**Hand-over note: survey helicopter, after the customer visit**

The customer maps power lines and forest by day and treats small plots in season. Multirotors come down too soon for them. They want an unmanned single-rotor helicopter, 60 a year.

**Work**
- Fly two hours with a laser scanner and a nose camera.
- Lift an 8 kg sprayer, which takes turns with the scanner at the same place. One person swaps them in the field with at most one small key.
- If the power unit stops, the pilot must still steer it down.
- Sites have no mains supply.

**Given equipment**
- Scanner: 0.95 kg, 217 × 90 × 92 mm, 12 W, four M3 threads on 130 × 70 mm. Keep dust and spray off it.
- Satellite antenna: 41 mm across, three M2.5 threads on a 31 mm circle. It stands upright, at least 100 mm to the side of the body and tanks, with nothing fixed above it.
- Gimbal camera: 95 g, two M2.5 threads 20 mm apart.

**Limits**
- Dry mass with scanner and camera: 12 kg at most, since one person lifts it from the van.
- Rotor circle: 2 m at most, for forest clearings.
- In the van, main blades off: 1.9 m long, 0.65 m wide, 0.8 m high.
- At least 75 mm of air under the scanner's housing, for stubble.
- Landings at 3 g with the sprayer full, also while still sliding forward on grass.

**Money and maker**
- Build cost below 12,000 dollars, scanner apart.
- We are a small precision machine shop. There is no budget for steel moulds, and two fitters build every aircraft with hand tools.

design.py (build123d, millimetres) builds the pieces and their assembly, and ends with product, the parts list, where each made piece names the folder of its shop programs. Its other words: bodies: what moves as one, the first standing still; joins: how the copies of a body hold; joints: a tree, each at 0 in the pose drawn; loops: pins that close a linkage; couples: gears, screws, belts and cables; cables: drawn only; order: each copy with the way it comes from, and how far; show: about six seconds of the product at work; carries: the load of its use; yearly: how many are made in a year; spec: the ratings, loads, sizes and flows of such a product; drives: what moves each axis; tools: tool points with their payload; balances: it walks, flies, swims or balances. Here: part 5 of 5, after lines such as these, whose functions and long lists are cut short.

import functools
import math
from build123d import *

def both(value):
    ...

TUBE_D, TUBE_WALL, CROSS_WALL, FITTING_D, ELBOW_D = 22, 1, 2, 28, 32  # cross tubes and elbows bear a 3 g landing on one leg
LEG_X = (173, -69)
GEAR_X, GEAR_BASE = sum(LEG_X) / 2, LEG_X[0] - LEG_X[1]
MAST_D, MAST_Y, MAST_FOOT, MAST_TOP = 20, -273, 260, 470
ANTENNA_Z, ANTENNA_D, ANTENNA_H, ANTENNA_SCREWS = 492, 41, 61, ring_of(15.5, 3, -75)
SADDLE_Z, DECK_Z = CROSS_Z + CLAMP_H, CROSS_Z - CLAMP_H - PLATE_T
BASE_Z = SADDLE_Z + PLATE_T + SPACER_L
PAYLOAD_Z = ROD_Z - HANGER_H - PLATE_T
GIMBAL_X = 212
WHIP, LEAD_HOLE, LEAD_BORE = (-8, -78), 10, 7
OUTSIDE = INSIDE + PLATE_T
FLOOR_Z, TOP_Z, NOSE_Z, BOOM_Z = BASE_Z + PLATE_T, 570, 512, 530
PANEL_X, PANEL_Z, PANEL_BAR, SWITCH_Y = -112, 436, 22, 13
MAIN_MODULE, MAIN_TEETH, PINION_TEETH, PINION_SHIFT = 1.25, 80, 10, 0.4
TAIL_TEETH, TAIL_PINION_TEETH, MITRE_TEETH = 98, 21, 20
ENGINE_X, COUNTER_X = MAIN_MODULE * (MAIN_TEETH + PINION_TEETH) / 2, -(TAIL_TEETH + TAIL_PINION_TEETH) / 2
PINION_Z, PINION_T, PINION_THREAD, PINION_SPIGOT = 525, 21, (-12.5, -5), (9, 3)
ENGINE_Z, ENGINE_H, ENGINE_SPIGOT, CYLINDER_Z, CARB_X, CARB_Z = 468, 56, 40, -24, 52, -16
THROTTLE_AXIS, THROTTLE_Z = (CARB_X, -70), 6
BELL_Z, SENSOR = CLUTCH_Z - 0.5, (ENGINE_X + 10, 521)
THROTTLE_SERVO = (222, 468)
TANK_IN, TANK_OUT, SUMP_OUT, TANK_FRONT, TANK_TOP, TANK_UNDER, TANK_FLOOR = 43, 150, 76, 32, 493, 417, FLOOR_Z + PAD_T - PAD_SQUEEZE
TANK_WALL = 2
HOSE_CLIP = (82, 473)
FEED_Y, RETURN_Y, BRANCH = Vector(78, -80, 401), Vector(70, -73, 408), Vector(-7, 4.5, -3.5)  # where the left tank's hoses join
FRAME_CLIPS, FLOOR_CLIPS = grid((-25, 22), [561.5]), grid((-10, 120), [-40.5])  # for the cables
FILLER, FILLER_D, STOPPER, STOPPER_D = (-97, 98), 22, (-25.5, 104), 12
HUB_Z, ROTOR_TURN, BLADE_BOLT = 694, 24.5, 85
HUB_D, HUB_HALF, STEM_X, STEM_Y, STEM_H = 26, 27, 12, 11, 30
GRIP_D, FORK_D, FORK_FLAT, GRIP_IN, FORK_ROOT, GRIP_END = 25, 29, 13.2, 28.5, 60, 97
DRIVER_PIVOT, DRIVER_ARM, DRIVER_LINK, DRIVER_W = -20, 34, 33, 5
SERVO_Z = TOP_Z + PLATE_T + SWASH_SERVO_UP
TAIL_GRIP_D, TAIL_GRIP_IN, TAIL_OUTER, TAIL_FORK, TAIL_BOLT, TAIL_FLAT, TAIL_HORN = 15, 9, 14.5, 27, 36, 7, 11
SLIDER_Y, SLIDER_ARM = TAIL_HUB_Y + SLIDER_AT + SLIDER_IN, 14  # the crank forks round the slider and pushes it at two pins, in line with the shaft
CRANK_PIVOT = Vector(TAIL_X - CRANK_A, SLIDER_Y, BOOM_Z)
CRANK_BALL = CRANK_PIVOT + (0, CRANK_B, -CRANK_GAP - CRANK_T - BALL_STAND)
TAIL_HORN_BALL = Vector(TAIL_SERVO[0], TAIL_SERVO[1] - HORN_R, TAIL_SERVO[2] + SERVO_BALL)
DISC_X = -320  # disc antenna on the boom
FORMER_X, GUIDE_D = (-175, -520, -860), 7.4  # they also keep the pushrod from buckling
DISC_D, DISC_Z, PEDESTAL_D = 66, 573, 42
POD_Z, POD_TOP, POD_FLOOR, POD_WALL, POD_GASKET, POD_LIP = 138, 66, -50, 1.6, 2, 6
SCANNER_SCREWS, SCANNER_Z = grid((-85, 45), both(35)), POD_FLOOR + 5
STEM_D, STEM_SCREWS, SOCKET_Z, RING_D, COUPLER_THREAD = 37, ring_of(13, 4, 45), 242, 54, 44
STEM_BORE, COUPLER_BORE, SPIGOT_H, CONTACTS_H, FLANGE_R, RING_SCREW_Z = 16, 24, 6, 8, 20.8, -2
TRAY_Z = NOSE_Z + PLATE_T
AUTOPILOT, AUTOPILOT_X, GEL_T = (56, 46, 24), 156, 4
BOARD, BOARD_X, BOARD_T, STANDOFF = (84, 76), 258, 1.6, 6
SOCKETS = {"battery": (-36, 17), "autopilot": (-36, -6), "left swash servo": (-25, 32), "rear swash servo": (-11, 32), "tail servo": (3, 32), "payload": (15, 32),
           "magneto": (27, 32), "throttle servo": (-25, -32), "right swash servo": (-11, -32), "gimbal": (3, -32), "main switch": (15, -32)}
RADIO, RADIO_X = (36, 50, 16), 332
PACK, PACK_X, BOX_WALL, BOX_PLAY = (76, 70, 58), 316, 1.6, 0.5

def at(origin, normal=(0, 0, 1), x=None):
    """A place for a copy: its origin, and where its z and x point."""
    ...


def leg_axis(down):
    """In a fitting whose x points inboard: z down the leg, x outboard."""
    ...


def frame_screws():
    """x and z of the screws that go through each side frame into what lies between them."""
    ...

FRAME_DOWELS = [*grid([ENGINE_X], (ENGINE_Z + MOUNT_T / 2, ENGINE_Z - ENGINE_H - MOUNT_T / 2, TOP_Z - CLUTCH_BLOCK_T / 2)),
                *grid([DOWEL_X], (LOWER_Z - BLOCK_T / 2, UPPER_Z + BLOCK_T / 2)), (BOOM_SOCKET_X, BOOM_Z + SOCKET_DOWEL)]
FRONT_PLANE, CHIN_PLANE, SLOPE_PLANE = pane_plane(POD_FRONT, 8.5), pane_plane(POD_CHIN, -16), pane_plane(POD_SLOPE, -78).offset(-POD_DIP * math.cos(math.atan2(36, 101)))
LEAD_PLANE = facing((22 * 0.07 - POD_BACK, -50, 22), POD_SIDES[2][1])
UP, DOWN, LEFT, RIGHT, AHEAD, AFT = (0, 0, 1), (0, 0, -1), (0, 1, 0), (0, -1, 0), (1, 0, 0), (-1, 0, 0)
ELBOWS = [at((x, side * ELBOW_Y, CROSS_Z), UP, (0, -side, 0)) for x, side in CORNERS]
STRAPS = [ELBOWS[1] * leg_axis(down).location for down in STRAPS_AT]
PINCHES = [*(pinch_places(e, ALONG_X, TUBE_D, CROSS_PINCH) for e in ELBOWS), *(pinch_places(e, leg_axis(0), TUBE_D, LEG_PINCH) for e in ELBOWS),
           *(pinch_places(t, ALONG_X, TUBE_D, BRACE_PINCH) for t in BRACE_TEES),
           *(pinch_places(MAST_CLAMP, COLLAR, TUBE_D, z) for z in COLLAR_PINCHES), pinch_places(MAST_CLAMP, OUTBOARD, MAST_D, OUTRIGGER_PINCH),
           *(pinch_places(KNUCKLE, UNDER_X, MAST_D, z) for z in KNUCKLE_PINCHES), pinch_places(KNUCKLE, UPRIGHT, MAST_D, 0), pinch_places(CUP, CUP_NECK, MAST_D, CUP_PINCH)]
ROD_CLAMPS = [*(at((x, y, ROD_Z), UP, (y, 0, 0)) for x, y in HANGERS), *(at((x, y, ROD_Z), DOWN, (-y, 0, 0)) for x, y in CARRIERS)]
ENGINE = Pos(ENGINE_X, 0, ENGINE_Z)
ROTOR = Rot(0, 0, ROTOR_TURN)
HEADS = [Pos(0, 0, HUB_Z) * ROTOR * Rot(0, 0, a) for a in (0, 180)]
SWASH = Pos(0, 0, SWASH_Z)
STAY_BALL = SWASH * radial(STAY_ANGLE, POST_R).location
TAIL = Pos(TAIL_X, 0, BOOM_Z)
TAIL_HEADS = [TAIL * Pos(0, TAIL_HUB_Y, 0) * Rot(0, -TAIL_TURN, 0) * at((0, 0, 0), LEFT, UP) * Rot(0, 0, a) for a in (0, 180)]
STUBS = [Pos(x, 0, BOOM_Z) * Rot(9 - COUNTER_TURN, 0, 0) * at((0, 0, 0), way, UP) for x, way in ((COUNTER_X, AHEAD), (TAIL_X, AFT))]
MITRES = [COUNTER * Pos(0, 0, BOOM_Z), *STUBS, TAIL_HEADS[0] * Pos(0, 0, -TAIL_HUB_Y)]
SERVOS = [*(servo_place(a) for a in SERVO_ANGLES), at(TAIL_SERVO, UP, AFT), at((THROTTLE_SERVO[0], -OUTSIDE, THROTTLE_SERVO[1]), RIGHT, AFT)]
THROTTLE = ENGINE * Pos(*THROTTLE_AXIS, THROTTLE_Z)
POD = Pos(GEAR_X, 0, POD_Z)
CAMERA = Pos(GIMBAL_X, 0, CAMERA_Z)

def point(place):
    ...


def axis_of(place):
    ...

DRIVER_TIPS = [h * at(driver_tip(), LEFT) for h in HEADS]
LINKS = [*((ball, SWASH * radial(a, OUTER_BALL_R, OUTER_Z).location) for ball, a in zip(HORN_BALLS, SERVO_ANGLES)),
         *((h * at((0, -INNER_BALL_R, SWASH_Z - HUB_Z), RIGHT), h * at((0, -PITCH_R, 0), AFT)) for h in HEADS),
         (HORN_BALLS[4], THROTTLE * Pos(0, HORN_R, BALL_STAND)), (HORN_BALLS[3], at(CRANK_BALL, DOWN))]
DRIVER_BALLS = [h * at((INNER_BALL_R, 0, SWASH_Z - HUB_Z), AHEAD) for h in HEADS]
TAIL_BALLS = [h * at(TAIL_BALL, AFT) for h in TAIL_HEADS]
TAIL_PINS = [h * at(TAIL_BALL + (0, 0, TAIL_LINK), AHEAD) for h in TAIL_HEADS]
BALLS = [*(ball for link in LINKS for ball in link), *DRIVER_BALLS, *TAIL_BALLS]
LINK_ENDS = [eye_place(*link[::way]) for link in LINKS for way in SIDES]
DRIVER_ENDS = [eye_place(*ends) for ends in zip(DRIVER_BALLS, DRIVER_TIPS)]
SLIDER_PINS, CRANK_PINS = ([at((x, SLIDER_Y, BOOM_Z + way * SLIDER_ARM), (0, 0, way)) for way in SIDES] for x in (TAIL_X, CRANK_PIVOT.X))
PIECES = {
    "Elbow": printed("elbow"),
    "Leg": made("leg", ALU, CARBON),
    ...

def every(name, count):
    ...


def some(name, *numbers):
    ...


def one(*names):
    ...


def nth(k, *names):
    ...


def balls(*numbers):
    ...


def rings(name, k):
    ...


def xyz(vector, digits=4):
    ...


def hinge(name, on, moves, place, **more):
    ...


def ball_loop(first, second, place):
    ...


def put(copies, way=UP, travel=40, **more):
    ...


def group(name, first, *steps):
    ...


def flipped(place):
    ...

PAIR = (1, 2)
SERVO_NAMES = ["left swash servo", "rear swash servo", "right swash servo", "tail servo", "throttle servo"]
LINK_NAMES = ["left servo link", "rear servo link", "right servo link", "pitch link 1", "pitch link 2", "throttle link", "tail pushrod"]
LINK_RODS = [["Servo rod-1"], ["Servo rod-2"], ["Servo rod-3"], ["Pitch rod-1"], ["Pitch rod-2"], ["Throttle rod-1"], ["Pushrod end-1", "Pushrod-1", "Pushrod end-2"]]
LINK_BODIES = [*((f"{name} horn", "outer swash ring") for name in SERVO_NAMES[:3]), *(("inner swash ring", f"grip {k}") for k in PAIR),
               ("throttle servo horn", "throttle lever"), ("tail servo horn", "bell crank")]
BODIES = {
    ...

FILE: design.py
    **{f"grip {k}": [*nth(k, "Grip", "Thrust spacer", "Thrust race", "Pitch arm", "Blade bolt", "Blade nut"), *some("Grip bearing outer", 2 * k - 1, 2 * k),
                     *some("Arm screw", 2 * k - 1, 2 * k), *some("Blade bush", 2 * k - 1, 2 * k), *balls(6 + 2 * k)] for k in PAIR},
    **{f"blade {k}": nth(k, "Main blade", "Nose weight") for k in PAIR},
    **{f"driver arm {k}": nth(k, "Driver arm", "Driver pin") for k in PAIR},
    **{f"driver link {k}": [*nth(k, "Driver link", "Driver rod"), f"Link end-{14 + k}"] for k in PAIR},
    **{f"{name} horn": [f"Servo output-{k + 1}", *balls(ball)] for k, (name, ball) in enumerate(zip(SERVO_NAMES, (1, 3, 5, 13, 11)))},
    **{name: [*some("Link end", 2 * k + 1, 2 * k + 2), *LINK_RODS[k]] for k, name in enumerate(LINK_NAMES)},
    "throttle lever": ["Throttle lever-1", *balls(12)],
    "bell crank": ["Bell crank-1", *balls(14)],
    "slider ring": ["Slider ring-1", *every("Slider bearing outer", 2), *some("Pivot screw", 3, 4)],
    "pitch yoke": [*one("Slider sleeve", "Pitch yoke"), *every("Slider bearing inner", 2), *some("Pivot screw", 1, 2)],
    **{f"tail link {k}": nth(k, "Tail link") for k in PAIR},

    **{f"tail grip {k}": [*nth(k, "Tail grip", "Tail thrust spacer", "Tail thrust race", "Tail blade bolt", "Tail blade nut"),
                          *some("Tail grip bearing outer", 2 * k - 1, 2 * k), *balls(16 + k)] for k in PAIR},
    **{f"tail blade {k}": nth(k, "Tail blade") for k in PAIR},
    "gimbal yoke": ["Gimbal yoke-1"],
    "camera": ["Camera-1"],
}

SERVO_RANGES = [[-30, 30], [-30, 30], [-30, 30], [-22, 13], [-38, 38]]
JOINTS = [
    hinge("main rotor", "airframe", "main rotor", at((0, 0, HUB_Z), DOWN)),
    hinge("clutch bell", "airframe", "clutch bell", at((ENGINE_X, 0, PINION_Z))),
    hinge("crankshaft", "airframe", "crankshaft", ENGINE),
    hinge("countershaft", "airframe", "countershaft", at((COUNTER_X, 0, BOOM_Z))),
    hinge("torque tube", "airframe", "torque tube", at((COUNTER_X, 0, BOOM_Z), AFT)),
    hinge("tail rotor", "airframe", "tail rotor", TAIL * at((0, 0, 0), RIGHT)),
    *(hinge(name, "airframe", f"{name} horn", place, range=span) for name, place, span in zip(SERVO_NAMES, SERVOS, SERVO_RANGES)),
    {**hinge("collective", "main rotor", "swash ball", SWASH, range=[-10, 10]), "type": "slide"},
    {**hinge("cyclic", "swash ball", "inner swash ring", SWASH, range={"tilt": [-8, 8], "lean": [-8, 8], "turn": [-1, 1]}), "type": "ball"},
    hinge("swash bearing", "inner swash ring", "outer swash ring", SWASH),
    {**hinge("stay ball", "outer swash ring", "stay ball", STAY_BALL, range=[0, 0.5]), "type": "slide"},
    *(hinge(f"blade pitch {k}", "main rotor", f"grip {k}", h * at((GRIP_IN, 0, 0), AFT), range=[-12, 19]) for k, h in zip(PAIR, HEADS)),
    *(hinge(f"blade fold {k}", f"grip {k}", f"blade {k}", h * Pos(BLADE_BOLT, 0, 0), range=[-105, 105], holds_by=nth(k, "Grip", "Main blade")) for k, h in zip(PAIR, HEADS)),
    *(hinge(f"driver arm {k}", "main rotor", f"driver arm {k}", h * at((0, -STEM_Y, DRIVER_PIVOT), LEFT), range=[-17, 17]) for k, h in zip(PAIR, HEADS)),
    *(hinge(f"driver link {k}", f"driver arm {k}", f"driver link {k}", tip, range=[-21, 21]) for k, tip in zip(PAIR, DRIVER_TIPS)),
    *({**hinge(name, on, name, link[0], range=[-5, 5]), "type": "ball"} for name, (on, _), link in zip(LINK_NAMES, LINK_BODIES, LINKS)),
    hinge("throttle", "airframe", "throttle lever", THROTTLE, range=[-37.5, 37.5]),
    hinge("bell crank", "airframe", "bell crank", at(CRANK_PIVOT), range=[-9, 15]),
    {**hinge("tail slider", "airframe", "slider ring", TAIL * at((0, SLIDER_Y, 0), LEFT), range=[-3.8, 6.3]), "type": "slide"},
    hinge("pitch yoke", "slider ring", "pitch yoke", TAIL * at((0, SLIDER_Y, 0), RIGHT)),
    *(hinge(f"tail link {k}", "pitch yoke", f"tail link {k}", pin, range=[-8, 8]) for k, pin in zip(PAIR, TAIL_PINS)),
    *(hinge(f"tail pitch {k}", "tail rotor", f"tail grip {k}", h * at((TAIL_GRIP_IN, 0, 0), AFT), range=[-20, 35]) for k, h in zip(PAIR, TAIL_HEADS)),
    *(hinge(f"tail blade fold {k}", f"tail grip {k}", f"tail blade {k}", h * Pos(TAIL_BOLT, 0, 0), range=[-90, 90], holds_by=nth(k, "Tail grip", "Tail blade")) for k, h in zip(PAIR, TAIL_HEADS)),
    hinge("camera pan", "airframe", "gimbal yoke", CAMERA, range=[-90, 90]),
    hinge("camera tilt", "gimbal yoke", "camera", CAMERA * at((0, 0, 0), LEFT), range=[-25, 90]),
]

LOOPS = [
    *(ball_loop(name, to, link[1]) for name, (_, to), link in zip(LINK_NAMES, LINK_BODIES, LINKS)),
    *(ball_loop(f"driver link {k}", "inner swash ring", ball) for k, ball in zip(PAIR, DRIVER_BALLS)),
    *(ball_loop(f"tail link {k}", f"tail grip {k}", ball) for k, ball in zip(PAIR, TAIL_BALLS)),
    {**ball_loop("airframe", "stay ball", STAY_BALL), "type": "slot", "along": UP},
    {**ball_loop("bell crank", "slider ring", SLIDER_PINS[1] * Pos(0, 0, 2)), "type": "slot", "along": AHEAD},
]

COUPLES = [
    {"follows": "clutch bell", "drive": "main rotor", "ratio": MAIN_TEETH / PINION_TEETH, "between": one("Pinion", "Main gear")},
    # A centrifugal clutch, drawn open: its shoes press on the liner only when the engine runs above idle
    {"follows": "crankshaft", "drive": "clutch bell", "ratio": 1, "between": one("Clutch", "Clutch liner"), "friction": True},
    {"follows": "countershaft", "drive": "main rotor", "ratio": TAIL_TEETH / TAIL_PINION_TEETH, "between": one("Tail pinion", "Tail gear")},
    {"follows": "torque tube", "drive": "countershaft", "ratio": 1, "between": some("Mitre gear", 2, 1)},
    {"follows": "tail rotor", "drive": "torque tube", "ratio": 1, "between": some("Mitre gear", 4, 3)},
]


def joined(how, *pairs):
    return [[a, b, how] for first, seconds in pairs for a in [first] for b in ([seconds] if isinstance(seconds, str) else seconds)]


# Every thread in metal that has no lock nut takes medium threadlocker, and the rods grip in their nylon link ends.
# The freewheel's rollers wedge on their sleeve one way only, inner rings are a push fit on their shafts (the pilot bearing's slides), the stoppers are expanded by their own screws,
# both mitre pairs are packed with grease, the pod's knurled inserts are melted in, and the filler necks are spin-welded
JOINS = [
    *joined("clamp", *((f"Elbow-{k}", [f"Leg-{k}", f"Cross tube-{2 - k % 2}"]) for k in (1, 2, 3, 4)), *((f"Brace tee-{k}", f"Brace-{(k + 1) // 2}") for k in (1, 2, 3, 4)),
            ("Mast clamp-1", ["Leg-2", "Outrigger-1"]), ("Mast knuckle-1", ["Outrigger-1", "Mast-1"]),
            *((f"Tube clamp-{k + 1}", f"Cross tube-{k // 2 % 2 + 1}") for k in range(8)), *((f"Rod clamp-{k + 1}", f"Payload rod-{k % 2 + 1}") for k in range(8)),
            ("Antenna cup-1", "Mast-1"), ("Boom-1", one("Boom clamp", "Tail case"))),
    *joined("tie", *((strap, "Leg-2") for strap in every("Strap", 2))),
    *joined("glue", *((f"Leg-{k}", nth(k, "Brace tee", "Skid tee")) for k in (1, 2, 3, 4)), *((f"Skid-{(k + 1) // 2}", nth(k, "Skid tee", "Skid tip")) for k in (1, 2, 3, 4)),
            *(nth(k, "Foot", "Skid tip") for k in (1, 2, 3, 4)), ("Pod lid-1", one("Front pane", "Patch antenna")), ("Pod tub-1", one("Chin pane", "Pod gasket")),
            ("Left tank-1", "Hose clip-1"), ("Right tank-1", "Hose clip-2"), ("Side frame-1", some("Cable clip", 1, 2)), ("Base plate-1", some("Cable clip", 3, 4)),
            ("Base plate-1", some("Tank pad", 1, 3)), *((f"Tank stay-{k}", f"Tank pad-{2 * k}") for k in PAIR),
            ("Coupler-1", "Spring contacts-1"), ("Pod stem-1", "Contact pads-1"), ("Torque tube-1", every("Middle bearing inner", 2)),
            ("Inner swash ring-1", one("Swash ball seat", "Swash bearing inner")), ("Outer swash ring-1", "Swash bearing outer-1"), ("Slider ring-1", every("Slider bearing outer", 2)),
            ("Clutch bell-1", ["Clutch liner-1", *every("Speed magnet", 2)]), ("Speed sensor-1", "Side frame-2"),
            ("Boom-1", one("Front former", "Middle former", "Rear former")), ("Torque tube-1", every("Stub shaft", 2)), ("Pushrod-1", every("Pushrod end", 2)),
            ("Gel pad-1", one("Avionics tray", "Autopilot")), ("Avionics tray-1", one("Radio", "Battery foam")), ("Left canopy-1", "Right canopy-1"), ("Left fairing-1", "Right fairing-1"),
            *((half, one("Front former", "Middle former", "Rear former", "Fin", "Pedestal")) for half in one("Left fairing", "Right fairing")), ("Pedestal-1", "Disc antenna-1")),
    *joined("press", ("Coupler-1", "Coupler pin-1"), ("Pod lid-1", every("Pod insert", 4)), ("Freewheel hub-1", ["Freewheel-1", *every("Freewheel bush", 2)]), ("Freewheel-1", "Freewheel sleeve-1"),
            ("Avionics tray-1", [*every("Box nut", 4), *every("Standoff", 4)]), ("Main shaft-1", "Main bearing inner-1"), ("Pinion-1", "Pinion bearing inner-1"),
            ("Countershaft-1", "Small bearing inner-1"),
            *((f"Bearing block-{k}", nth(k, "Main bearing outer", "Small bearing outer")) for k in PAIR), ("Clutch block-1", "Pinion bearing outer-1"), ("Clutch-1", "Small bearing outer-5"),
            *((host, some("Frame dowel", k + 1, k + 1 + len(FRAME_DOWELS))) for k, host in enumerate([*every("Engine mount", 2), "Clutch block-1", *every("Bearing block", 2), "Boom socket-1"])),
            ("Outer swash ring-1", "Stay pin-1"), *(nth(k, "Driver arm", "Driver pin") for k in PAIR), ("Boom-1", every("Holder ring", 4)),
            *((f"Boom plug-{k}", f"Small bearing outer-{k + 2}") for k in PAIR), *(nth(k, "Bearing holder", "Middle bearing outer") for k in PAIR),
            ("Tail case-1", every("Tail bearing outer", 2)), *(nth(k, "Stub shaft", "Stub pin") for k in PAIR),
            *((f"{grip}-{k}", some(f"{grip} bearing outer", 2 * k - 1, 2 * k)) for grip in ("Grip", "Tail grip") for k in PAIR),
            ("Slider sleeve-1", "Pitch yoke-1"), ("Left tank-1", "Stopper-1"), ("Right tank-1", "Stopper-2"), ("Mast-1", "Mast plug-1")),
    *joined("weld", ("Left tank-1", "Filler neck-1"), ("Right tank-1", "Filler neck-2")),
]


def pinches(*numbers):
    return [step for k in numbers for step in (put(f"Pinch screw-{k}", PINCHES[k - 1][0], 20), put(f"Pinch nut-{k}", PINCHES[k - 1][1], 8))]


def frame_group(k, side):
    out, inward = (0, side, 0), (0, -side, 0)
    return group(f"side {k}", f"Side frame-{k}", put(f"Rail-{k}", out), put(some("Rail screw", *range(4 * k - 3, 4 * k + 1)), inward),
                 put(nth(k, "Upper post", "Front post"), out), put(some("Post screw", k, k + 2), inward),
                 put(some("Tank post", 2 * k - 1, 2 * k), out), put(some("Tank post screw", 2 * k - 1, 2 * k), inward))


def link_steps(k):
    """A link is screwed together aside, laid on its two faces and held by a screw through each ball."""
    first, second = (nth(2 * k + j, "Link end", "Link ball") for j in PAIR)
    way = LINK_ENDS[2 * k].x_axis.direction
    built = group(LINK_NAMES[k], first, *(put(rod_copy, way, 50) for rod_copy in LINK_RODS[k]), put(second, way, 20))
    return [built, put(f"@{LINK_NAMES[k]}", axis_of(LINKS[k][0]) + axis_of(LINKS[k][1]), 8), *ball_screws(2 * k + 1, 2 * k + 2)]


def ball_screws(*numbers):
    return [put(f"Ball screw-{k}", BALLS[k - 1], 11) for k in numbers]


def grip_steps(k, grip, head, stack):
    out = head.x_axis.direction
    return [group(f"{grip} {k}", f"{grip}-{k}", put(rings(f"{grip} bearing", 2 * k - 1), -out, 10), put(rings(f"{grip} bearing", 2 * k), out, 60)),
            put(f"@{grip} {k}", out), *(put(nth(k, *names), out, 60) for names in stack)]


def leg_side(k):
    up = flipped(ELBOWS[2 * k - 1] * leg_axis(0).location)
    front, rear = 2 * k - 1, 2 * k
    return [group(f"legs {k}", f"Skid-{k}", put(f"Skid tee-{front}", AHEAD, 120), put(f"Skid tee-{rear}", AFT, 120), put(f"Skid tip-{front}", AHEAD), put(f"Skid tip-{rear}", AFT),
                  put(some("Foot", front, rear), DOWN), put(some("Leg", front, rear), up),
                  group(f"brace {k}", f"Brace-{k}", put(f"Brace tee-{front}", AHEAD, 50), put(f"Brace tee-{rear}", AFT, 50), *pinches(8 + front, 8 + rear)), put(f"@brace {k}", up, 300),
                  *([put("Mast clamp-1", up, 70), *pinches(13, 14)] if k == 1 else [])),
            put(some("Elbow", front, rear), (0, 2 * k - 3, 0), 50), put(f"@legs {k}", -up), *pinches(front, rear, 4 + front, 4 + rear)]


def frame_fixings(k, way):
    """A side frame is dowelled to what lies between the frames, then screwed."""
    return [*(put(every(name, count * k)[-count:], way, 15) for name, count in (("Frame dowel", len(FRAME_DOWELS)), ("Frame screw", len(frame_screws())))),
            group(f"stay {k}", f"Tank stay-{k}", put(f"Tank pad-{2 * k}", DOWN)), put(f"@stay {k}", way), put(some("Stay screw", 2 * k - 1, 2 * k), way, 15)]


ALONG_PUSHROD = TAIL_HORN_BALL - CRANK_BALL
ORDER = [
    {"put": ["Side frame-1"]}, *frame_group(1, 1)["steps"][1:],
    group("engine", one("Engine", "Crankshaft", "Throttle lever"), put("Engine mount-1"), put(every("Engine screw", 4)), put("Engine mount-2", DOWN),
          put("Fan-1"), put("Fan nut-1"), put("Shroud-1"), put(every("Shroud screw", 4)), put("Baffle-1", AHEAD, 80), put(some("Baffle screw", 1, 2), LEFT, 15), put(some("Baffle screw", 3, 4), RIGHT, 15),
          put("Clutch-1"), put(every("Clutch screw", 2)), put(rings("Small bearing", 5))),
    put("@engine", RIGHT, 100),
    group("bell", "Clutch block-1", put(rings("Pinion bearing", 1)), put("Pinion-1", DOWN), put("Pinion clip-1", AFT, 12),
          group("lined bell", "Clutch bell-1", put("Clutch liner-1", DOWN), put(every("Speed magnet", 2))), put("@lined bell", DOWN)),
    put("@bell", UP, 80),
    group("drive", "Bearing block-1", put(rings("Main bearing", 1)), put(rings("Small bearing", 1)), put("Main shaft-1"), put("Collar-1", UP, 180), put("Collar screw-1", RIGHT),
          put("Countershaft-1"), put("Mitre gear-1", UP, 60), put("Set screw-1", MITRES[0].x_axis.direction), put("Mitre hood-1", UP, 60), put(every("Hood screw", 2)),
          group("main gear", "Freewheel hub-1", put("Freewheel bush-1"), put("Freewheel-1"), put("Freewheel bush-2"), put("Main gear-1"), put(every("Main gear screw", 4))),
          put("Freewheel sleeve-1", UP, 180), put("@main gear", UP, 180),
          group("tail gear", "Gear hub-1", put("Tail gear-1"), put(every("Tail gear screw", 4))), put("@tail gear", UP, 160),
          put("Gear bolt-1", ROTOR * at((0, 0, 0), RIGHT)), put("Gear nut-1", ROTOR * at((0, 0, 0), LEFT)), put("Tail pinion-1"), put("Set screw-5", MITRES[0].x_axis.direction),
          group("upper block", "Bearing block-2", put(rings("Main bearing", 2), DOWN), put(rings("Small bearing", 2), DOWN)), put("@upper block", UP, 140)),
    {"put": ["@drive"], "path": [[-4, 0, 0], [0, -110, 0]]},
    group("tail servo", "Tail servo tray-1", put(nth(4, "Servo", "Servo output")), put(some("Servo screw", 13, 14, 15, 16))), put("@tail servo", RIGHT, 90),
    put([*every("Cross bar", 5), *one("Boom socket", "Boom clamp")], RIGHT, 90), *frame_fixings(1, LEFT),
    {"group": "side 2", "steps": [*frame_group(2, -1)["steps"], put(nth(5, "Servo", "Servo output"), RIGHT), put(every("Throttle servo screw", 4), RIGHT), put(every("Throttle servo nut", 4), LEFT)]},
    put("@side 2", RIGHT, 80), *frame_fixings(2, RIGHT), put("Speed sensor-1", RIGHT),
    *(put(f"{name}-{k}", way) for k, way in zip(PAIR, (LEFT, RIGHT)) for name in ("Post stud", "Rear post")),
    put("Base plate-1", DOWN), put(every("Base screw", 8), DOWN), put("Recoil starter-1", DOWN), put(every("Starter screw", 4), DOWN),
    put(every("Rear spacer", 2), DOWN), put(some("Spacer screw", 1, 2), UP, 12),
    put(some("Cable clip", 1, 2), LEFT), put(some("Cable clip", 3, 4), DOWN), put("Muffler-1", LEFT), put(every("Muffler screw", 2), LEFT, 55),
    put("Heat shield-1", LEFT, 50), put(every("Shield screw", 2), LEFT, 15), *link_steps(5),
    group("switches", "Switch panel-1", put(one("Main switch", "Stop switch"), AHEAD), put(every("Switch nut", 2), AFT)), put("@switches", AFT), put(every("Panel screw", 4), AFT),
    group("boom", "Boom-1",
          group("torque tube", "Torque tube-1", *(step for k, way in zip(PAIR, (AHEAD, AFT)) for step in (
              group(f"holder {k}", f"Bearing holder-{k}", put(rings("Middle bearing", k), AHEAD), put(f"Holder ring-{2 * k - 1}", AFT), put(f"Holder ring-{2 * k}", AHEAD)), put(f"@holder {k}", way, 360),
              put(f"Stub shaft-{k}", way), put(f"Stub pin-{k}", STUBS[k - 1].y_axis.direction)))),
          put("@torque tube", AFT, 1000),
          *(step for k, way in zip(PAIR, (AHEAD, AFT)) for step in (
              group(f"plug {k}", f"Boom plug-{k}", put(rings("Small bearing", k + 2), way)), put(f"@plug {k}", way),
              put(f"Mitre gear-{k + 1}", way), put(f"Set screw-{k + 1}", STUBS[k - 1].x_axis.direction))),
          put("Middle former-1", AFT, 520), put("Rear former-1", AFT, 180), put("Front former-1", AHEAD, 140),
          group("tail unit", "Tail case-1", put(rings("Tail bearing", 1), LEFT), put(rings("Tail bearing", 2), RIGHT), put("Mitre gear-4"), put("Tail shaft-1", LEFT, 100),
                put("Set screw-4", MITRES[3].x_axis.direction), put(every("Tail shaft clip", 2), AFT, 12), put("Case lid-1"), put(every("Lid screw", 3)),
                group("slider", "Slider ring-1", put(rings("Slider bearing", 2), RIGHT), put(rings("Slider bearing", 1), RIGHT), put("Slider sleeve-1", LEFT), put("Pitch yoke-1", RIGHT)), put("@slider", RIGHT),
                group("tail head", "Tail hub-1", *(step for k, h in zip(PAIR, TAIL_HEADS) for step in grip_steps(
                    k, "Tail grip", h, (["Tail thrust spacer"], ["Tail thrust race", "Tail thrust washer"], ["Tail grip washer"], ["Tail grip screw"])))),
                put("@tail head", RIGHT), put("Set screw-6", TAIL_HEADS[0].y_axis.direction),
                *(step for k, h in zip(PAIR, TAIL_HEADS) for step in (
                    put([f"Tail link-{k}", f"Link ball-{16 + k}"], -h.y_axis.direction), *ball_screws(16 + k), put(f"Pivot screw-{k}", TAIL_PINS[k - 1], 12)))),
          put("@tail unit", AFT, 60), put("Boom lock screw-2", LEFT, 16), put("Tail guard-1", RIGHT, 20), put(every("Case screw", 2), LEFT, 16),
          group("pushrod", "Pushrod-1", put("Pushrod end-1", ALONG_PUSHROD), put("Pushrod end-2", -ALONG_PUSHROD), put(nth(13, "Link end", "Link ball"), ALONG_PUSHROD, 20)),
          put("@pushrod", ALONG_PUSHROD, 1050), put(nth(14, "Link end", "Link ball"), -ALONG_PUSHROD, 20),
          put("Crank bracket-1", AFT), put(every("Bracket screw", 2), AFT), put("Bell crank-1", AFT, 50), *ball_screws(14),
          put(["Crank screw-1", "Pivot screw-3"]), put(["Crank screw-2", "Pivot screw-4"], DOWN)),
    put("@boom", AFT, 110), put("Boom lock screw-1"), put("Boom clamp screw-1", LEFT), *ball_screws(13),
    group("servo deck", "Servo deck-1", put([*every("Servo mount", 3), "Stay post-1"]), put(every("Mount screw", 8), DOWN)),
    put("@servo deck", UP, 130), put(every("Deck screw", 5)),
    *(step for k in (1, 2, 3) for step in (put(nth(k, "Servo", "Servo output"), UP, 110), put(some("Servo screw", *range(4 * k - 3, 4 * k + 1)), SERVOS[k - 1], 9))),
    group("swashplate", "Outer swash ring-1", put("Stay pin-1", STAY_BALL, 20), put("Stay ball-1", STAY_BALL, 10), put(rings("Swash bearing", 1)),
          group("swash centre", "Inner swash ring-1", put(one("Swash ball seat", "Swash ball"), DOWN)), put("@swash centre")),
    put("@swashplate", UP, 80), *link_steps(0), *link_steps(1), *link_steps(2),
    group("head", "Hub-1", *(put(f"{name}-{j}", h.x_axis.direction) for k, h in zip(PAIR, HEADS) for name, j in (("Damper ring", 2 * k), ("Damper ring", 2 * k - 1), ("Damper", k))),
          put("Spindle-1", HEADS[0].x_axis.direction, 100),
          *(step for k, h in zip(PAIR, HEADS) for step in (
              *grip_steps(k, "Grip", h, (["Thrust spacer"], ["Thrust race", "Thrust washer"], ["Spindle washer"], ["Spindle screw"])),
              put(f"Pitch arm-{k}", -h.y_axis.direction), put(some("Arm screw", 2 * k - 1, 2 * k), -h.y_axis.direction)))),
    put("@head"), *(put(f"{name}-{k}", -h.y_axis.direction) for k, h in zip(PAIR, HEADS) for name in ("Driver arm", "Driver bush")),
    put("Hub bolt-1", -HEADS[0].y_axis.direction, 50), put("Hub nut-1", HEADS[0].y_axis.direction),
    *(step for k, h, end in zip(PAIR, HEADS, DRIVER_ENDS) for step in (
        group(f"driver {k}", nth(14 + k, "Link end", "Link ball"), put(f"Driver rod-{k}", end.x_axis.direction, 20), put(f"Driver link-{k}", end.x_axis.direction, 20)),
        put(f"@driver {k}", h.x_axis.direction, 20), *ball_screws(14 + k), put(f"Driver pin-{k}", DRIVER_TIPS[k - 1], 12))),
    *link_steps(3), *link_steps(4),
    group("avionics", "Avionics tray-1", put(every("Standoff", 4)), put(every("Box nut", 4)), put("Battery foam-1", DOWN)),
    put("@avionics", UP, 60), put(every("Tray screw", 4)), put(one("Gel pad", "Radio", "Power board")), put("Autopilot-1"), put(every("Board screw", 4)),
    group("battery", "Battery box-1", put("Battery-1", UP, 60)), put("@battery", DOWN, 60), put(every("Box screw", 4), DOWN),
    put("Left fairing-1", LEFT, 60), {"put": ["Right fairing-1"], "path": [[0, -8, 0], [18, 0, 0], [0, -90, 0]]}, put(one("Fin", "Pedestal")), put("Disc antenna-1"),
    *(step for k, (tank, way) in zip(PAIR, (("Left tank-1", LEFT), ("Right tank-1", RIGHT))) for step in (
        group(f"tank {k}", tank, put(some("Tank bush", 4 * k - 3, 4 * k - 1), -Vector(way)), put(some("Tank bush", 4 * k - 2, 4 * k), way, 60), put(f"Hose clip-{k}", AHEAD), put(f"Filler neck-{k}")),
        put(f"Tank pad-{2 * k - 1}", UP, 4), put(f"@tank {k}", way, 100), *(put(some(name, 2 * k - 1, 2 * k), way, 60) for name in ("Tank washer", "Tank screw")), put(f"Stopper-{k}"))),
    group("undercarriage", "Deck plate-1", put(one("Gimbal base", "Gimbal yoke", "Camera"), DOWN), put(every("Gimbal screw", 2)), put(some("Rod clamp", 1, 2, 3, 4), DOWN), put(some("Hanger screw", 1, 2, 3, 4)),
          put(some("Tube clamp", 5, 6, 7, 8)), put(every("Cross tube", 2)), put(some("Tube clamp", 1, 2, 3, 4)), put("Saddle plate-1"), put(every("Clamp bolt", 8), UP, 60), put(every("Clamp nut", 8), DOWN),
          group("payload plate", "Payload plate-1", put("Lead grommet-1"), put("Coupler-1", DOWN), put("Spring contacts-1", DOWN), put("Coupler pin-1", DOWN), put(every("Coupler screw", 4)), put(some("Rod clamp", 5, 6, 7, 8)),
                put(some("Hanger screw", 5, 6, 7, 8), DOWN), put("Whip antenna-1", DOWN), put("Whip nut-1")),
          put("@payload plate", DOWN), put(every("Payload rod", 2), AFT, 320), *(put(f"Rod clamp screw-{k + 1}", c.y_axis.direction, 12) for k, c in enumerate(ROD_CLAMPS)),
          *leg_side(1), *leg_side(2), put(every("Front spacer", 2))),
    put("@undercarriage", DOWN, 50), put(every("Deck bolt", 2), UP, 45), put(some("Spacer screw", 3, 4), DOWN, 12),
    group("mast", "Mast-1", put("Mast knuckle-1", DOWN, 50), put("Mast plug-1", DOWN), put("Outrigger-1", LEFT), *pinches(16, 17, 18),
          group("antenna", "Antenna cup-1", put("Helical antenna-1"), put(every("Antenna screw", 3), DOWN)), put("@antenna"), *pinches(19)),
    put("@mast", RIGHT, 50), *pinches(15), {"put": every("Strap", 2), "in_place": "wound"},
    group("canopy", "Left canopy-1", put("Right canopy-1", RIGHT)), put("@canopy", AHEAD, 520),
    *(put(some(name, k, k + 2, k + 4), way, 15) for k, way in zip(PAIR, (LEFT, RIGHT)) for name in ("Grommet", "Grommet sleeve", "Canopy screw")),
    put(every("Filler cap", 2)), put(every("Hose joint", 2), RIGHT),
    group("pod", "Pod stem-1", put("Contact pads-1"), put("Lock ring-1", DOWN), put("Stem seal-1", DOWN),
          group("lid", "Pod lid-1", put(every("Pod insert", 4), DOWN), put("Front pane-1", FRONT_PLANE.location), put("Patch antenna-1", SLOPE_PLANE.location),
                {"put": ["Antenna jack-1"], "path": [xyz(LEAD_PLANE.z_dir * -28), [0, 0, -60]]}, put("Jack nut-1", LEAD_PLANE.location)),
          put("@lid", DOWN), put(every("Stem screw", 4), DOWN, 70),
          group("tub", "Pod tub-1", put("Chin pane-1", CHIN_PLANE.location), put("Laser scanner-1", UP, 60), put(every("Scanner screw", 4), DOWN), put("Pod gasket-1", UP, 60)),
          put("@tub", DOWN, 60), put(every("Pod screw", 4), DOWN, 60)),
    put("@pod", DOWN, 30), put("Ring screw-1", LEFT, 10),
    *(step for k, h in zip(PAIR, HEADS) for step in (
        put(nth(k, "Main blade", "Nose weight"), h.x_axis.direction), put(f"Blade bush-{2 * k - 1}"), put(f"Blade bush-{2 * k}", DOWN, 10), put(f"Blade bolt-{k}"), put(f"Blade nut-{k}", DOWN, 10))),
    *(step for k, h in zip(PAIR, TAIL_HEADS) for step in (put(f"Tail blade-{k}", h.x_axis.direction), put(f"Tail blade bolt-{k}", RIGHT), put(f"Tail blade nut-{k}", LEFT, 8))),
]


def lead(d, finish, first, points, last):
    """A cable on the airframe that leaves along first and arrives along last."""
    points = [Vector(p) for p in points]
    ways = [Vector(first), *((b - a).normalized() + (c - b).normalized() for a, b, c in zip(points, points[1:], points[2:])), Vector(last)]
    return {"d": d, "finish": finish, "through": [["airframe", xyz(p, 1), xyz(way.normalized(), 3)] for p, way in zip(points, ways)]}


def to_board(name, d, first, *points, finish="black rubber"):
    x, y = SOCKETS[name]
    top = TRAY_Z + STANDOFF + BOARD_T
    return lead(d, finish, first, [*points, (BOARD_X + x - 13, y, top + 19), (BOARD_X + x, y, top + 5)], DOWN)


def riser(x, y):
    """Up between the frames and through the tray's window."""
    return [(205, y, 393), (209, y, 415), (x, y, 470), (x, y, 528)]


def clipped(clips, k):
    """Through a row of cable clips, on one side of their room."""
    return [(x + d, OUTSIDE + 4.4, c + 2.6 * k) if clips is FRAME_CLIPS else (x + d, c + 2.6 * k, BASE_Z - 4.4) for x, c in clips for d in (-4, 4)]


def coupler_way(y):
    """From the spring contacts up through the grommet."""
    return [(GEAR_X, y, SOCKET_Z + SPIGOT_H + CONTACTS_H), (GEAR_X, y, PAYLOAD_Z - 2), (GEAR_X + 1, y, PAYLOAD_Z + 12)]


def pickup(side):
    """From the stopper down to the felt clunk in the sump."""
    clunk = [(x, side * 60, TANK_FLOOR + TANK_WALL + 5.2) for x in (-32, -54)]
    return [lead(4.5, YELLOW, DOWN, [(STOPPER[0], side * (STOPPER[1] + 3.4), TANK_TOP - 8), (-19, side * 92, 448), (-15, side * 68, 422), clunk[0]], AFT),
            lead(10, "white felt", AFT, clunk, AFT)]


def fuel_hose(side, k, finish, *rest):
    """From a stopper's nipple over the tank and down through its clip."""
    y, clip = side * (STOPPER[1] + 3.4 * k), side * (HOSE_CLIP[0] + 2.6 * k)
    return lead(4.5, finish, UP, [(STOPPER[0], y, TANK_TOP + 5), (-12, y, 520 - 2 * k), (18, 0.95 * y, 520 - 2 * k), (TANK_FRONT + 4.4, clip, HOSE_CLIP[1] + 8),
                                  (TANK_FRONT + 4.4, clip, HOSE_CLIP[1] - 8), (TANK_FRONT + 7, clip, 438), *rest[:-1]], rest[-1])


NIPPLES = [(ENGINE_X + CARB_X + x, THROTTLE_AXIS[1], ENGINE_Z + CARB_Z - 23) for x in both(9)]
STRAP_WAYS = [[point(strap * Pos(0, TUBE_D / 2 + 1.8, d)) for d in (-10, 0, 8)] for strap in STRAPS]
AMBER, YELLOW = "#b07a48 plastic", "#e0b020 plastic"

# Rails
#   7.4 V from the 2S6P pack, 20.4 Ah, through an XT60 plug, a 40 A fuse and two MOSFETs that the main switch turns on; 28 A with all servos stalled:
#     five servos, 0.6 A each in flight and 5 A at stall, each behind a 7 A fuse and a 10 A plug, on its own three-core lead with its pulse from the autopilot;
#     gimbal motors and camera, 0.6 A, behind a 3 A fuse; the payload, 1.6 A, behind a 3 A fuse and a MOSFET that the autopilot turns on.
#   5 V, 3 A from the step-down converter behind a 3 A fuse: autopilot, and through it the radio, the disc antenna and the speed sensor.
#   Six ways of the coupler go to the autopilot (CAN, serial port, time pulse, trigger); the camera's video lead goes to the radio.
#   The engine has its own magneto. The stop switch earths it directly, and so does the board's relay when the autopilot lets it drop.
CABLES = [
    to_board("battery", 6, AFT, (PACK_X - PACK[0] / 2, 0, 502), (250, 4, 496), (214, 11, 494), (197, 13, 512), (197, 14, 528), finish="red rubber"),
    to_board("autopilot", 4, AHEAD, (AUTOPILOT_X + 24, -4.6, 531), (194, -5, 536)),
    to_board("left swash servo", 2.5, (0.87, -0.5, 0), (62, 31, SERVO_Z), (100, 22, 578), (170, 22, 554)),
    to_board("right swash servo", 2.5, (0.87, 0.5, 0), (62, -31, SERVO_Z), (100, -22, 578), (190, -22, 555)),
    to_board("rear swash servo", 2.5, AFT, (-66, 33, SERVO_Z), (-77, 39, 578), (-68, 45, 566), *clipped(FRAME_CLIPS, 1), (70, 45, 563), (150, 30, 553), (210, 27, 552)),
    to_board("throttle servo", 2.5, AFT, (THROTTLE_SERVO[0] - 10, -25, THROTTLE_SERVO[1]), (199, -24, 484), (200, -24, 528), (208, -25, 541)),
    to_board("tail servo", 2.5, AHEAD, (-62, -6, 466), (-46, -12, 450), (-42, -18, 410), (-34, -27, 391), *clipped(FLOOR_CLIPS, 1), (150, -26, 389), (184, 14, 387), *riser(208, 20), (222, 20, 550)),
    to_board("main switch", 2.5, AHEAD, (PANEL_X + 13, -SWITCH_Y, PANEL_Z), (-72, -18, 424), (-56, -24, 398), (-40, -36, 390), *clipped(FLOOR_CLIPS, -1), (150, -35, 388), (184, -18, 387),
             *riser(208, -16), (224, -19, 550)),
    to_board("gimbal", 3, UP, (GIMBAL_X - 11, 1.5, DECK_Z), (199, 1, 350), (199, -2, 378), *riser(208, -2), (220, -14, 550)),
    to_board("payload", 3, UP, *coupler_way(1.6), (72, 2, 326), (94, 2, 368), (124, 5, 383), (184, 6, 383), *riser(206, 6), (224, 16, 554)),
    lead(3, "black rubber", UP, [*coupler_way(-1.6), (72, -2, 326), (94, -2, 368), (124, 1, 383), (184, 2, 383), *riser(203, 2)[:-1], (201, 3, 518), (193, 4.6, 530),
                                 (AUTOPILOT_X + 24, 4.6, 531)], AFT),  # payload data
    lead(2.5, "black rubber", UP, [(GIMBAL_X - 11, -2, DECK_Z), (199, -4, 350), (199, -6, 378), *riser(206, -7), (220, -5, 563), (286, -2, 557), (305, 0, 533), (RADIO_X - 14, 0, 523)], AHEAD),  # video
    lead(4, "black rubber", DOWN, [(GEAR_X, 0, SOCKET_Z), (GEAR_X, 0, POD_Z + POD_TOP - 6), (GEAR_X - 2, 0, POD_Z + SCANNER_Z + 92)], DOWN),  # contact pads to scanner
    to_board("magneto", 2, AHEAD, (ENGINE_X + 33, -6, 415), (106, -6, 411), (160, 4, 410), (188, 22, 426), (198, 24, 470), (198, 24, 528), (214, 30, 546), (250, 30, 549)),
    lead(2, "black rubber", AHEAD, [(PANEL_X + 13, SWITCH_Y, PANEL_Z), (-40, 8, 428), (ENGINE_X - 33, 4, 420)], AHEAD),  # stop switch to magneto and crankcase
    lead(5, "black rubber", AHEAD, [(ENGINE_X + 31, 12, 414.5), (108, 14, 411), (158, 12, 411), (173, 4, 420), (ENGINE_X + 120, 0, ENGINE_Z + CYLINDER_Z - 8)], UP),  # plug lead
    lead(2, "black rubber", RIGHT, [(SENSOR[0], -OUTSIDE - 3, SENSOR[1]), (76, -51, 524), (98, -44, 534), (114, -18, 532), (AUTOPILOT_X - 24, -13.8, 531)], AHEAD),  # speed sensor
    lead(2.5, "black rubber", AFT, [(RADIO_X - 14, 13.3, 523), (305, 12, 532), (288, 6, 556), (236, 3, 566), (200, -10, 552), (192, -14, 535), (AUTOPILOT_X + 24, -13.8, 531)], AFT),  # radio
    lead(2, "black rubber", UP, [(*WHIP, PAYLOAD_Z + 8), (-3, -83, 308), (12, -76, 338), (44, -58, 378), (100, -36, 382), (186, -14, 383), *riser(198, -20), (216, -14, 561),
                                 (286, -11, 554), (305, -12, 532), (RADIO_X - 14, -13.3, 523)], AHEAD),  # whip antenna
    lead(3, "black rubber", DOWN, [(DISC_X, 0, DISC_Z), (DISC_X + 2, 1, 557), (DISC_X + 18, 10, 549), (FORMER_X[0], 15, 549), (-132, 15, 554), (-116, 20, 554), (-105, 38, 555), (-88, 46, 557),
                                   *clipped(FRAME_CLIPS, -1), (60, 45, 557), (90, 43, 552), (110, 22, 537), (AUTOPILOT_X - 24, 13.8, 531)], AHEAD),  # disc antenna
    lead(2.5, "black rubber", DOWN, [(LEG_X[1], MAST_Y, ANTENNA_Z), (LEG_X[1], MAST_Y, MAST_FOOT + 6), (LEG_X[1], MAST_Y + 0.5, MAST_FOOT - 3), (-70, -262, 247), (-73, -238, 242), (-82, -196, 234), *STRAP_WAYS[0],
                                     (-88, -209, 172), *STRAP_WAYS[1], (-90, -212, 121), (-96, -192, 118), (-104, -128, 147), (-113, -72, 158), POD.position + LEAD_PLANE.offset(8).origin], -LEAD_PLANE.z_dir),  # helical antenna
    lead(2, "black rubber", -LEAD_PLANE.z_dir, [POD.position + LEAD_PLANE.offset(-8).origin, (GEAR_X - 95, -36, POD_Z + 22)], AHEAD),  # its jack to scanner
    lead(2, "black rubber", -SLOPE_PLANE.z_dir, [POD.position + SLOPE_PLANE.origin, (GEAR_X + SLOPE_PLANE.origin.X - 3, 0, POD_Z + SCANNER_Z + 66)], DOWN),  # patch antenna
    # Feed and return of both tanks meet under the fuel's level, so the two levels stay equal; the two Y joints hang in their hoses
    *pickup(1), *pickup(-1),
    fuel_hose(-1, 1, YELLOW, (48, -83, 413), FEED_Y - (4, 0, 0), AHEAD),
    fuel_hose(-1, -1, AMBER, (47, -76, 418), RETURN_Y - (4, 0, 0), AHEAD),
    fuel_hose(1, 1, YELLOW, (35, 82, 406), (15, 66, 384), (6, 28, 380), (8, -26, 380), (34, -56, 383), FEED_Y + BRANCH * 0.6, -BRANCH),
    fuel_hose(1, -1, AMBER, (35, 76, 410), (21, 62, 389), (13, 26, 385), (14, -24, 385), (36, -52, 388), RETURN_Y + BRANCH * 0.6, -BRANCH),
    lead(4.5, YELLOW, AHEAD, [FEED_Y + (4, 0, 0), (108, -74, 406), NIPPLES[0]], UP),
    lead(4.5, AMBER, AHEAD, [RETURN_Y + (4, 0, 0), (92, -71, 413), NIPPLES[1]], UP),
]


def sticks(collective, forward, yaw, throttle):
    """The five servos' angles for what the autopilot asks."""
    return dict(zip(SERVO_NAMES, (collective - forward / 2, collective + forward, forward / 2 - collective, yaw, throttle)))

product = {
    "name": "Unmanned helicopter",
    "yearly": 60,
    "pieces": PIECES,
    "bodies": BODIES,
    "joins": JOINS,
    "joints": JOINTS,
    "loops": LOOPS,
    "couples": COUPLES,
    "cables": CABLES,
    "order": ORDER,
    "drives": [
        {"joint": "main rotor", "by": one("Engine", "Crankshaft"), "rated": 13, "peak": 14.4, "speed": 8400},  # hovering with 8 kg asks 12.1
        *({"joint": name, "by": nth(k + 1, "Servo", "Servo output"), "rated": 1.1, "peak": 3.2, "speed": 500} for k, name in enumerate(SERVO_NAMES)),
        {"joint": "camera pan", "by": one("Gimbal base", "Gimbal yoke"), "rated": 0.03, "peak": 0.05, "speed": 120},
        {"joint": "camera tilt", "by": one("Gimbal yoke", "Camera"), "rated": 0.03, "peak": 0.05, "speed": 120}],
    "tools": [{"on": "Coupler-1", "at": [GEAR_X, 0, SOCKET_Z], "payload_kg": 8}],  # the sprayer, which hangs in place of the pod
    "carries": [{"on": ["Payload plate-1"], "newtons": 80}],
    "balances": True,
    "show": [
        {"move": {**sticks(0, 0, 0, 30), "camera pan": -40, "camera tilt": 35}, "seconds": 0.6},
        {"move": sticks(20, 0, -16, 30), "seconds": 0.8},
        {"move": {**sticks(20, 0, -16, 30), "main rotor": 720, "camera pan": 50}, "seconds": 2, "steady": True},
        {"move": {**sticks(10, 8, 8, 30), "main rotor": 1080, "camera tilt": 70}, "seconds": 1, "steady": True},
        {"move": {**sticks(0, 0, 0, 0), "main rotor": 1440, "camera pan": 0, "camera tilt": 0}, "seconds": 1.6}],
    "spec": {"grams": 10600, "volts": 7.4, "run_hours": 2, "hot": {"Muffler-1": 250},
             "flows": [{"of": "petrol", "bar": 0.1, "in": [FILLER[0], y, TANK_TOP + 30], "out": [STOPPER[0], s + 3.4, TANK_TOP + 7], "bore": 1.5}
                       for y, s in zip(both(FILLER[1]), both(STOPPER[1]))]},
}
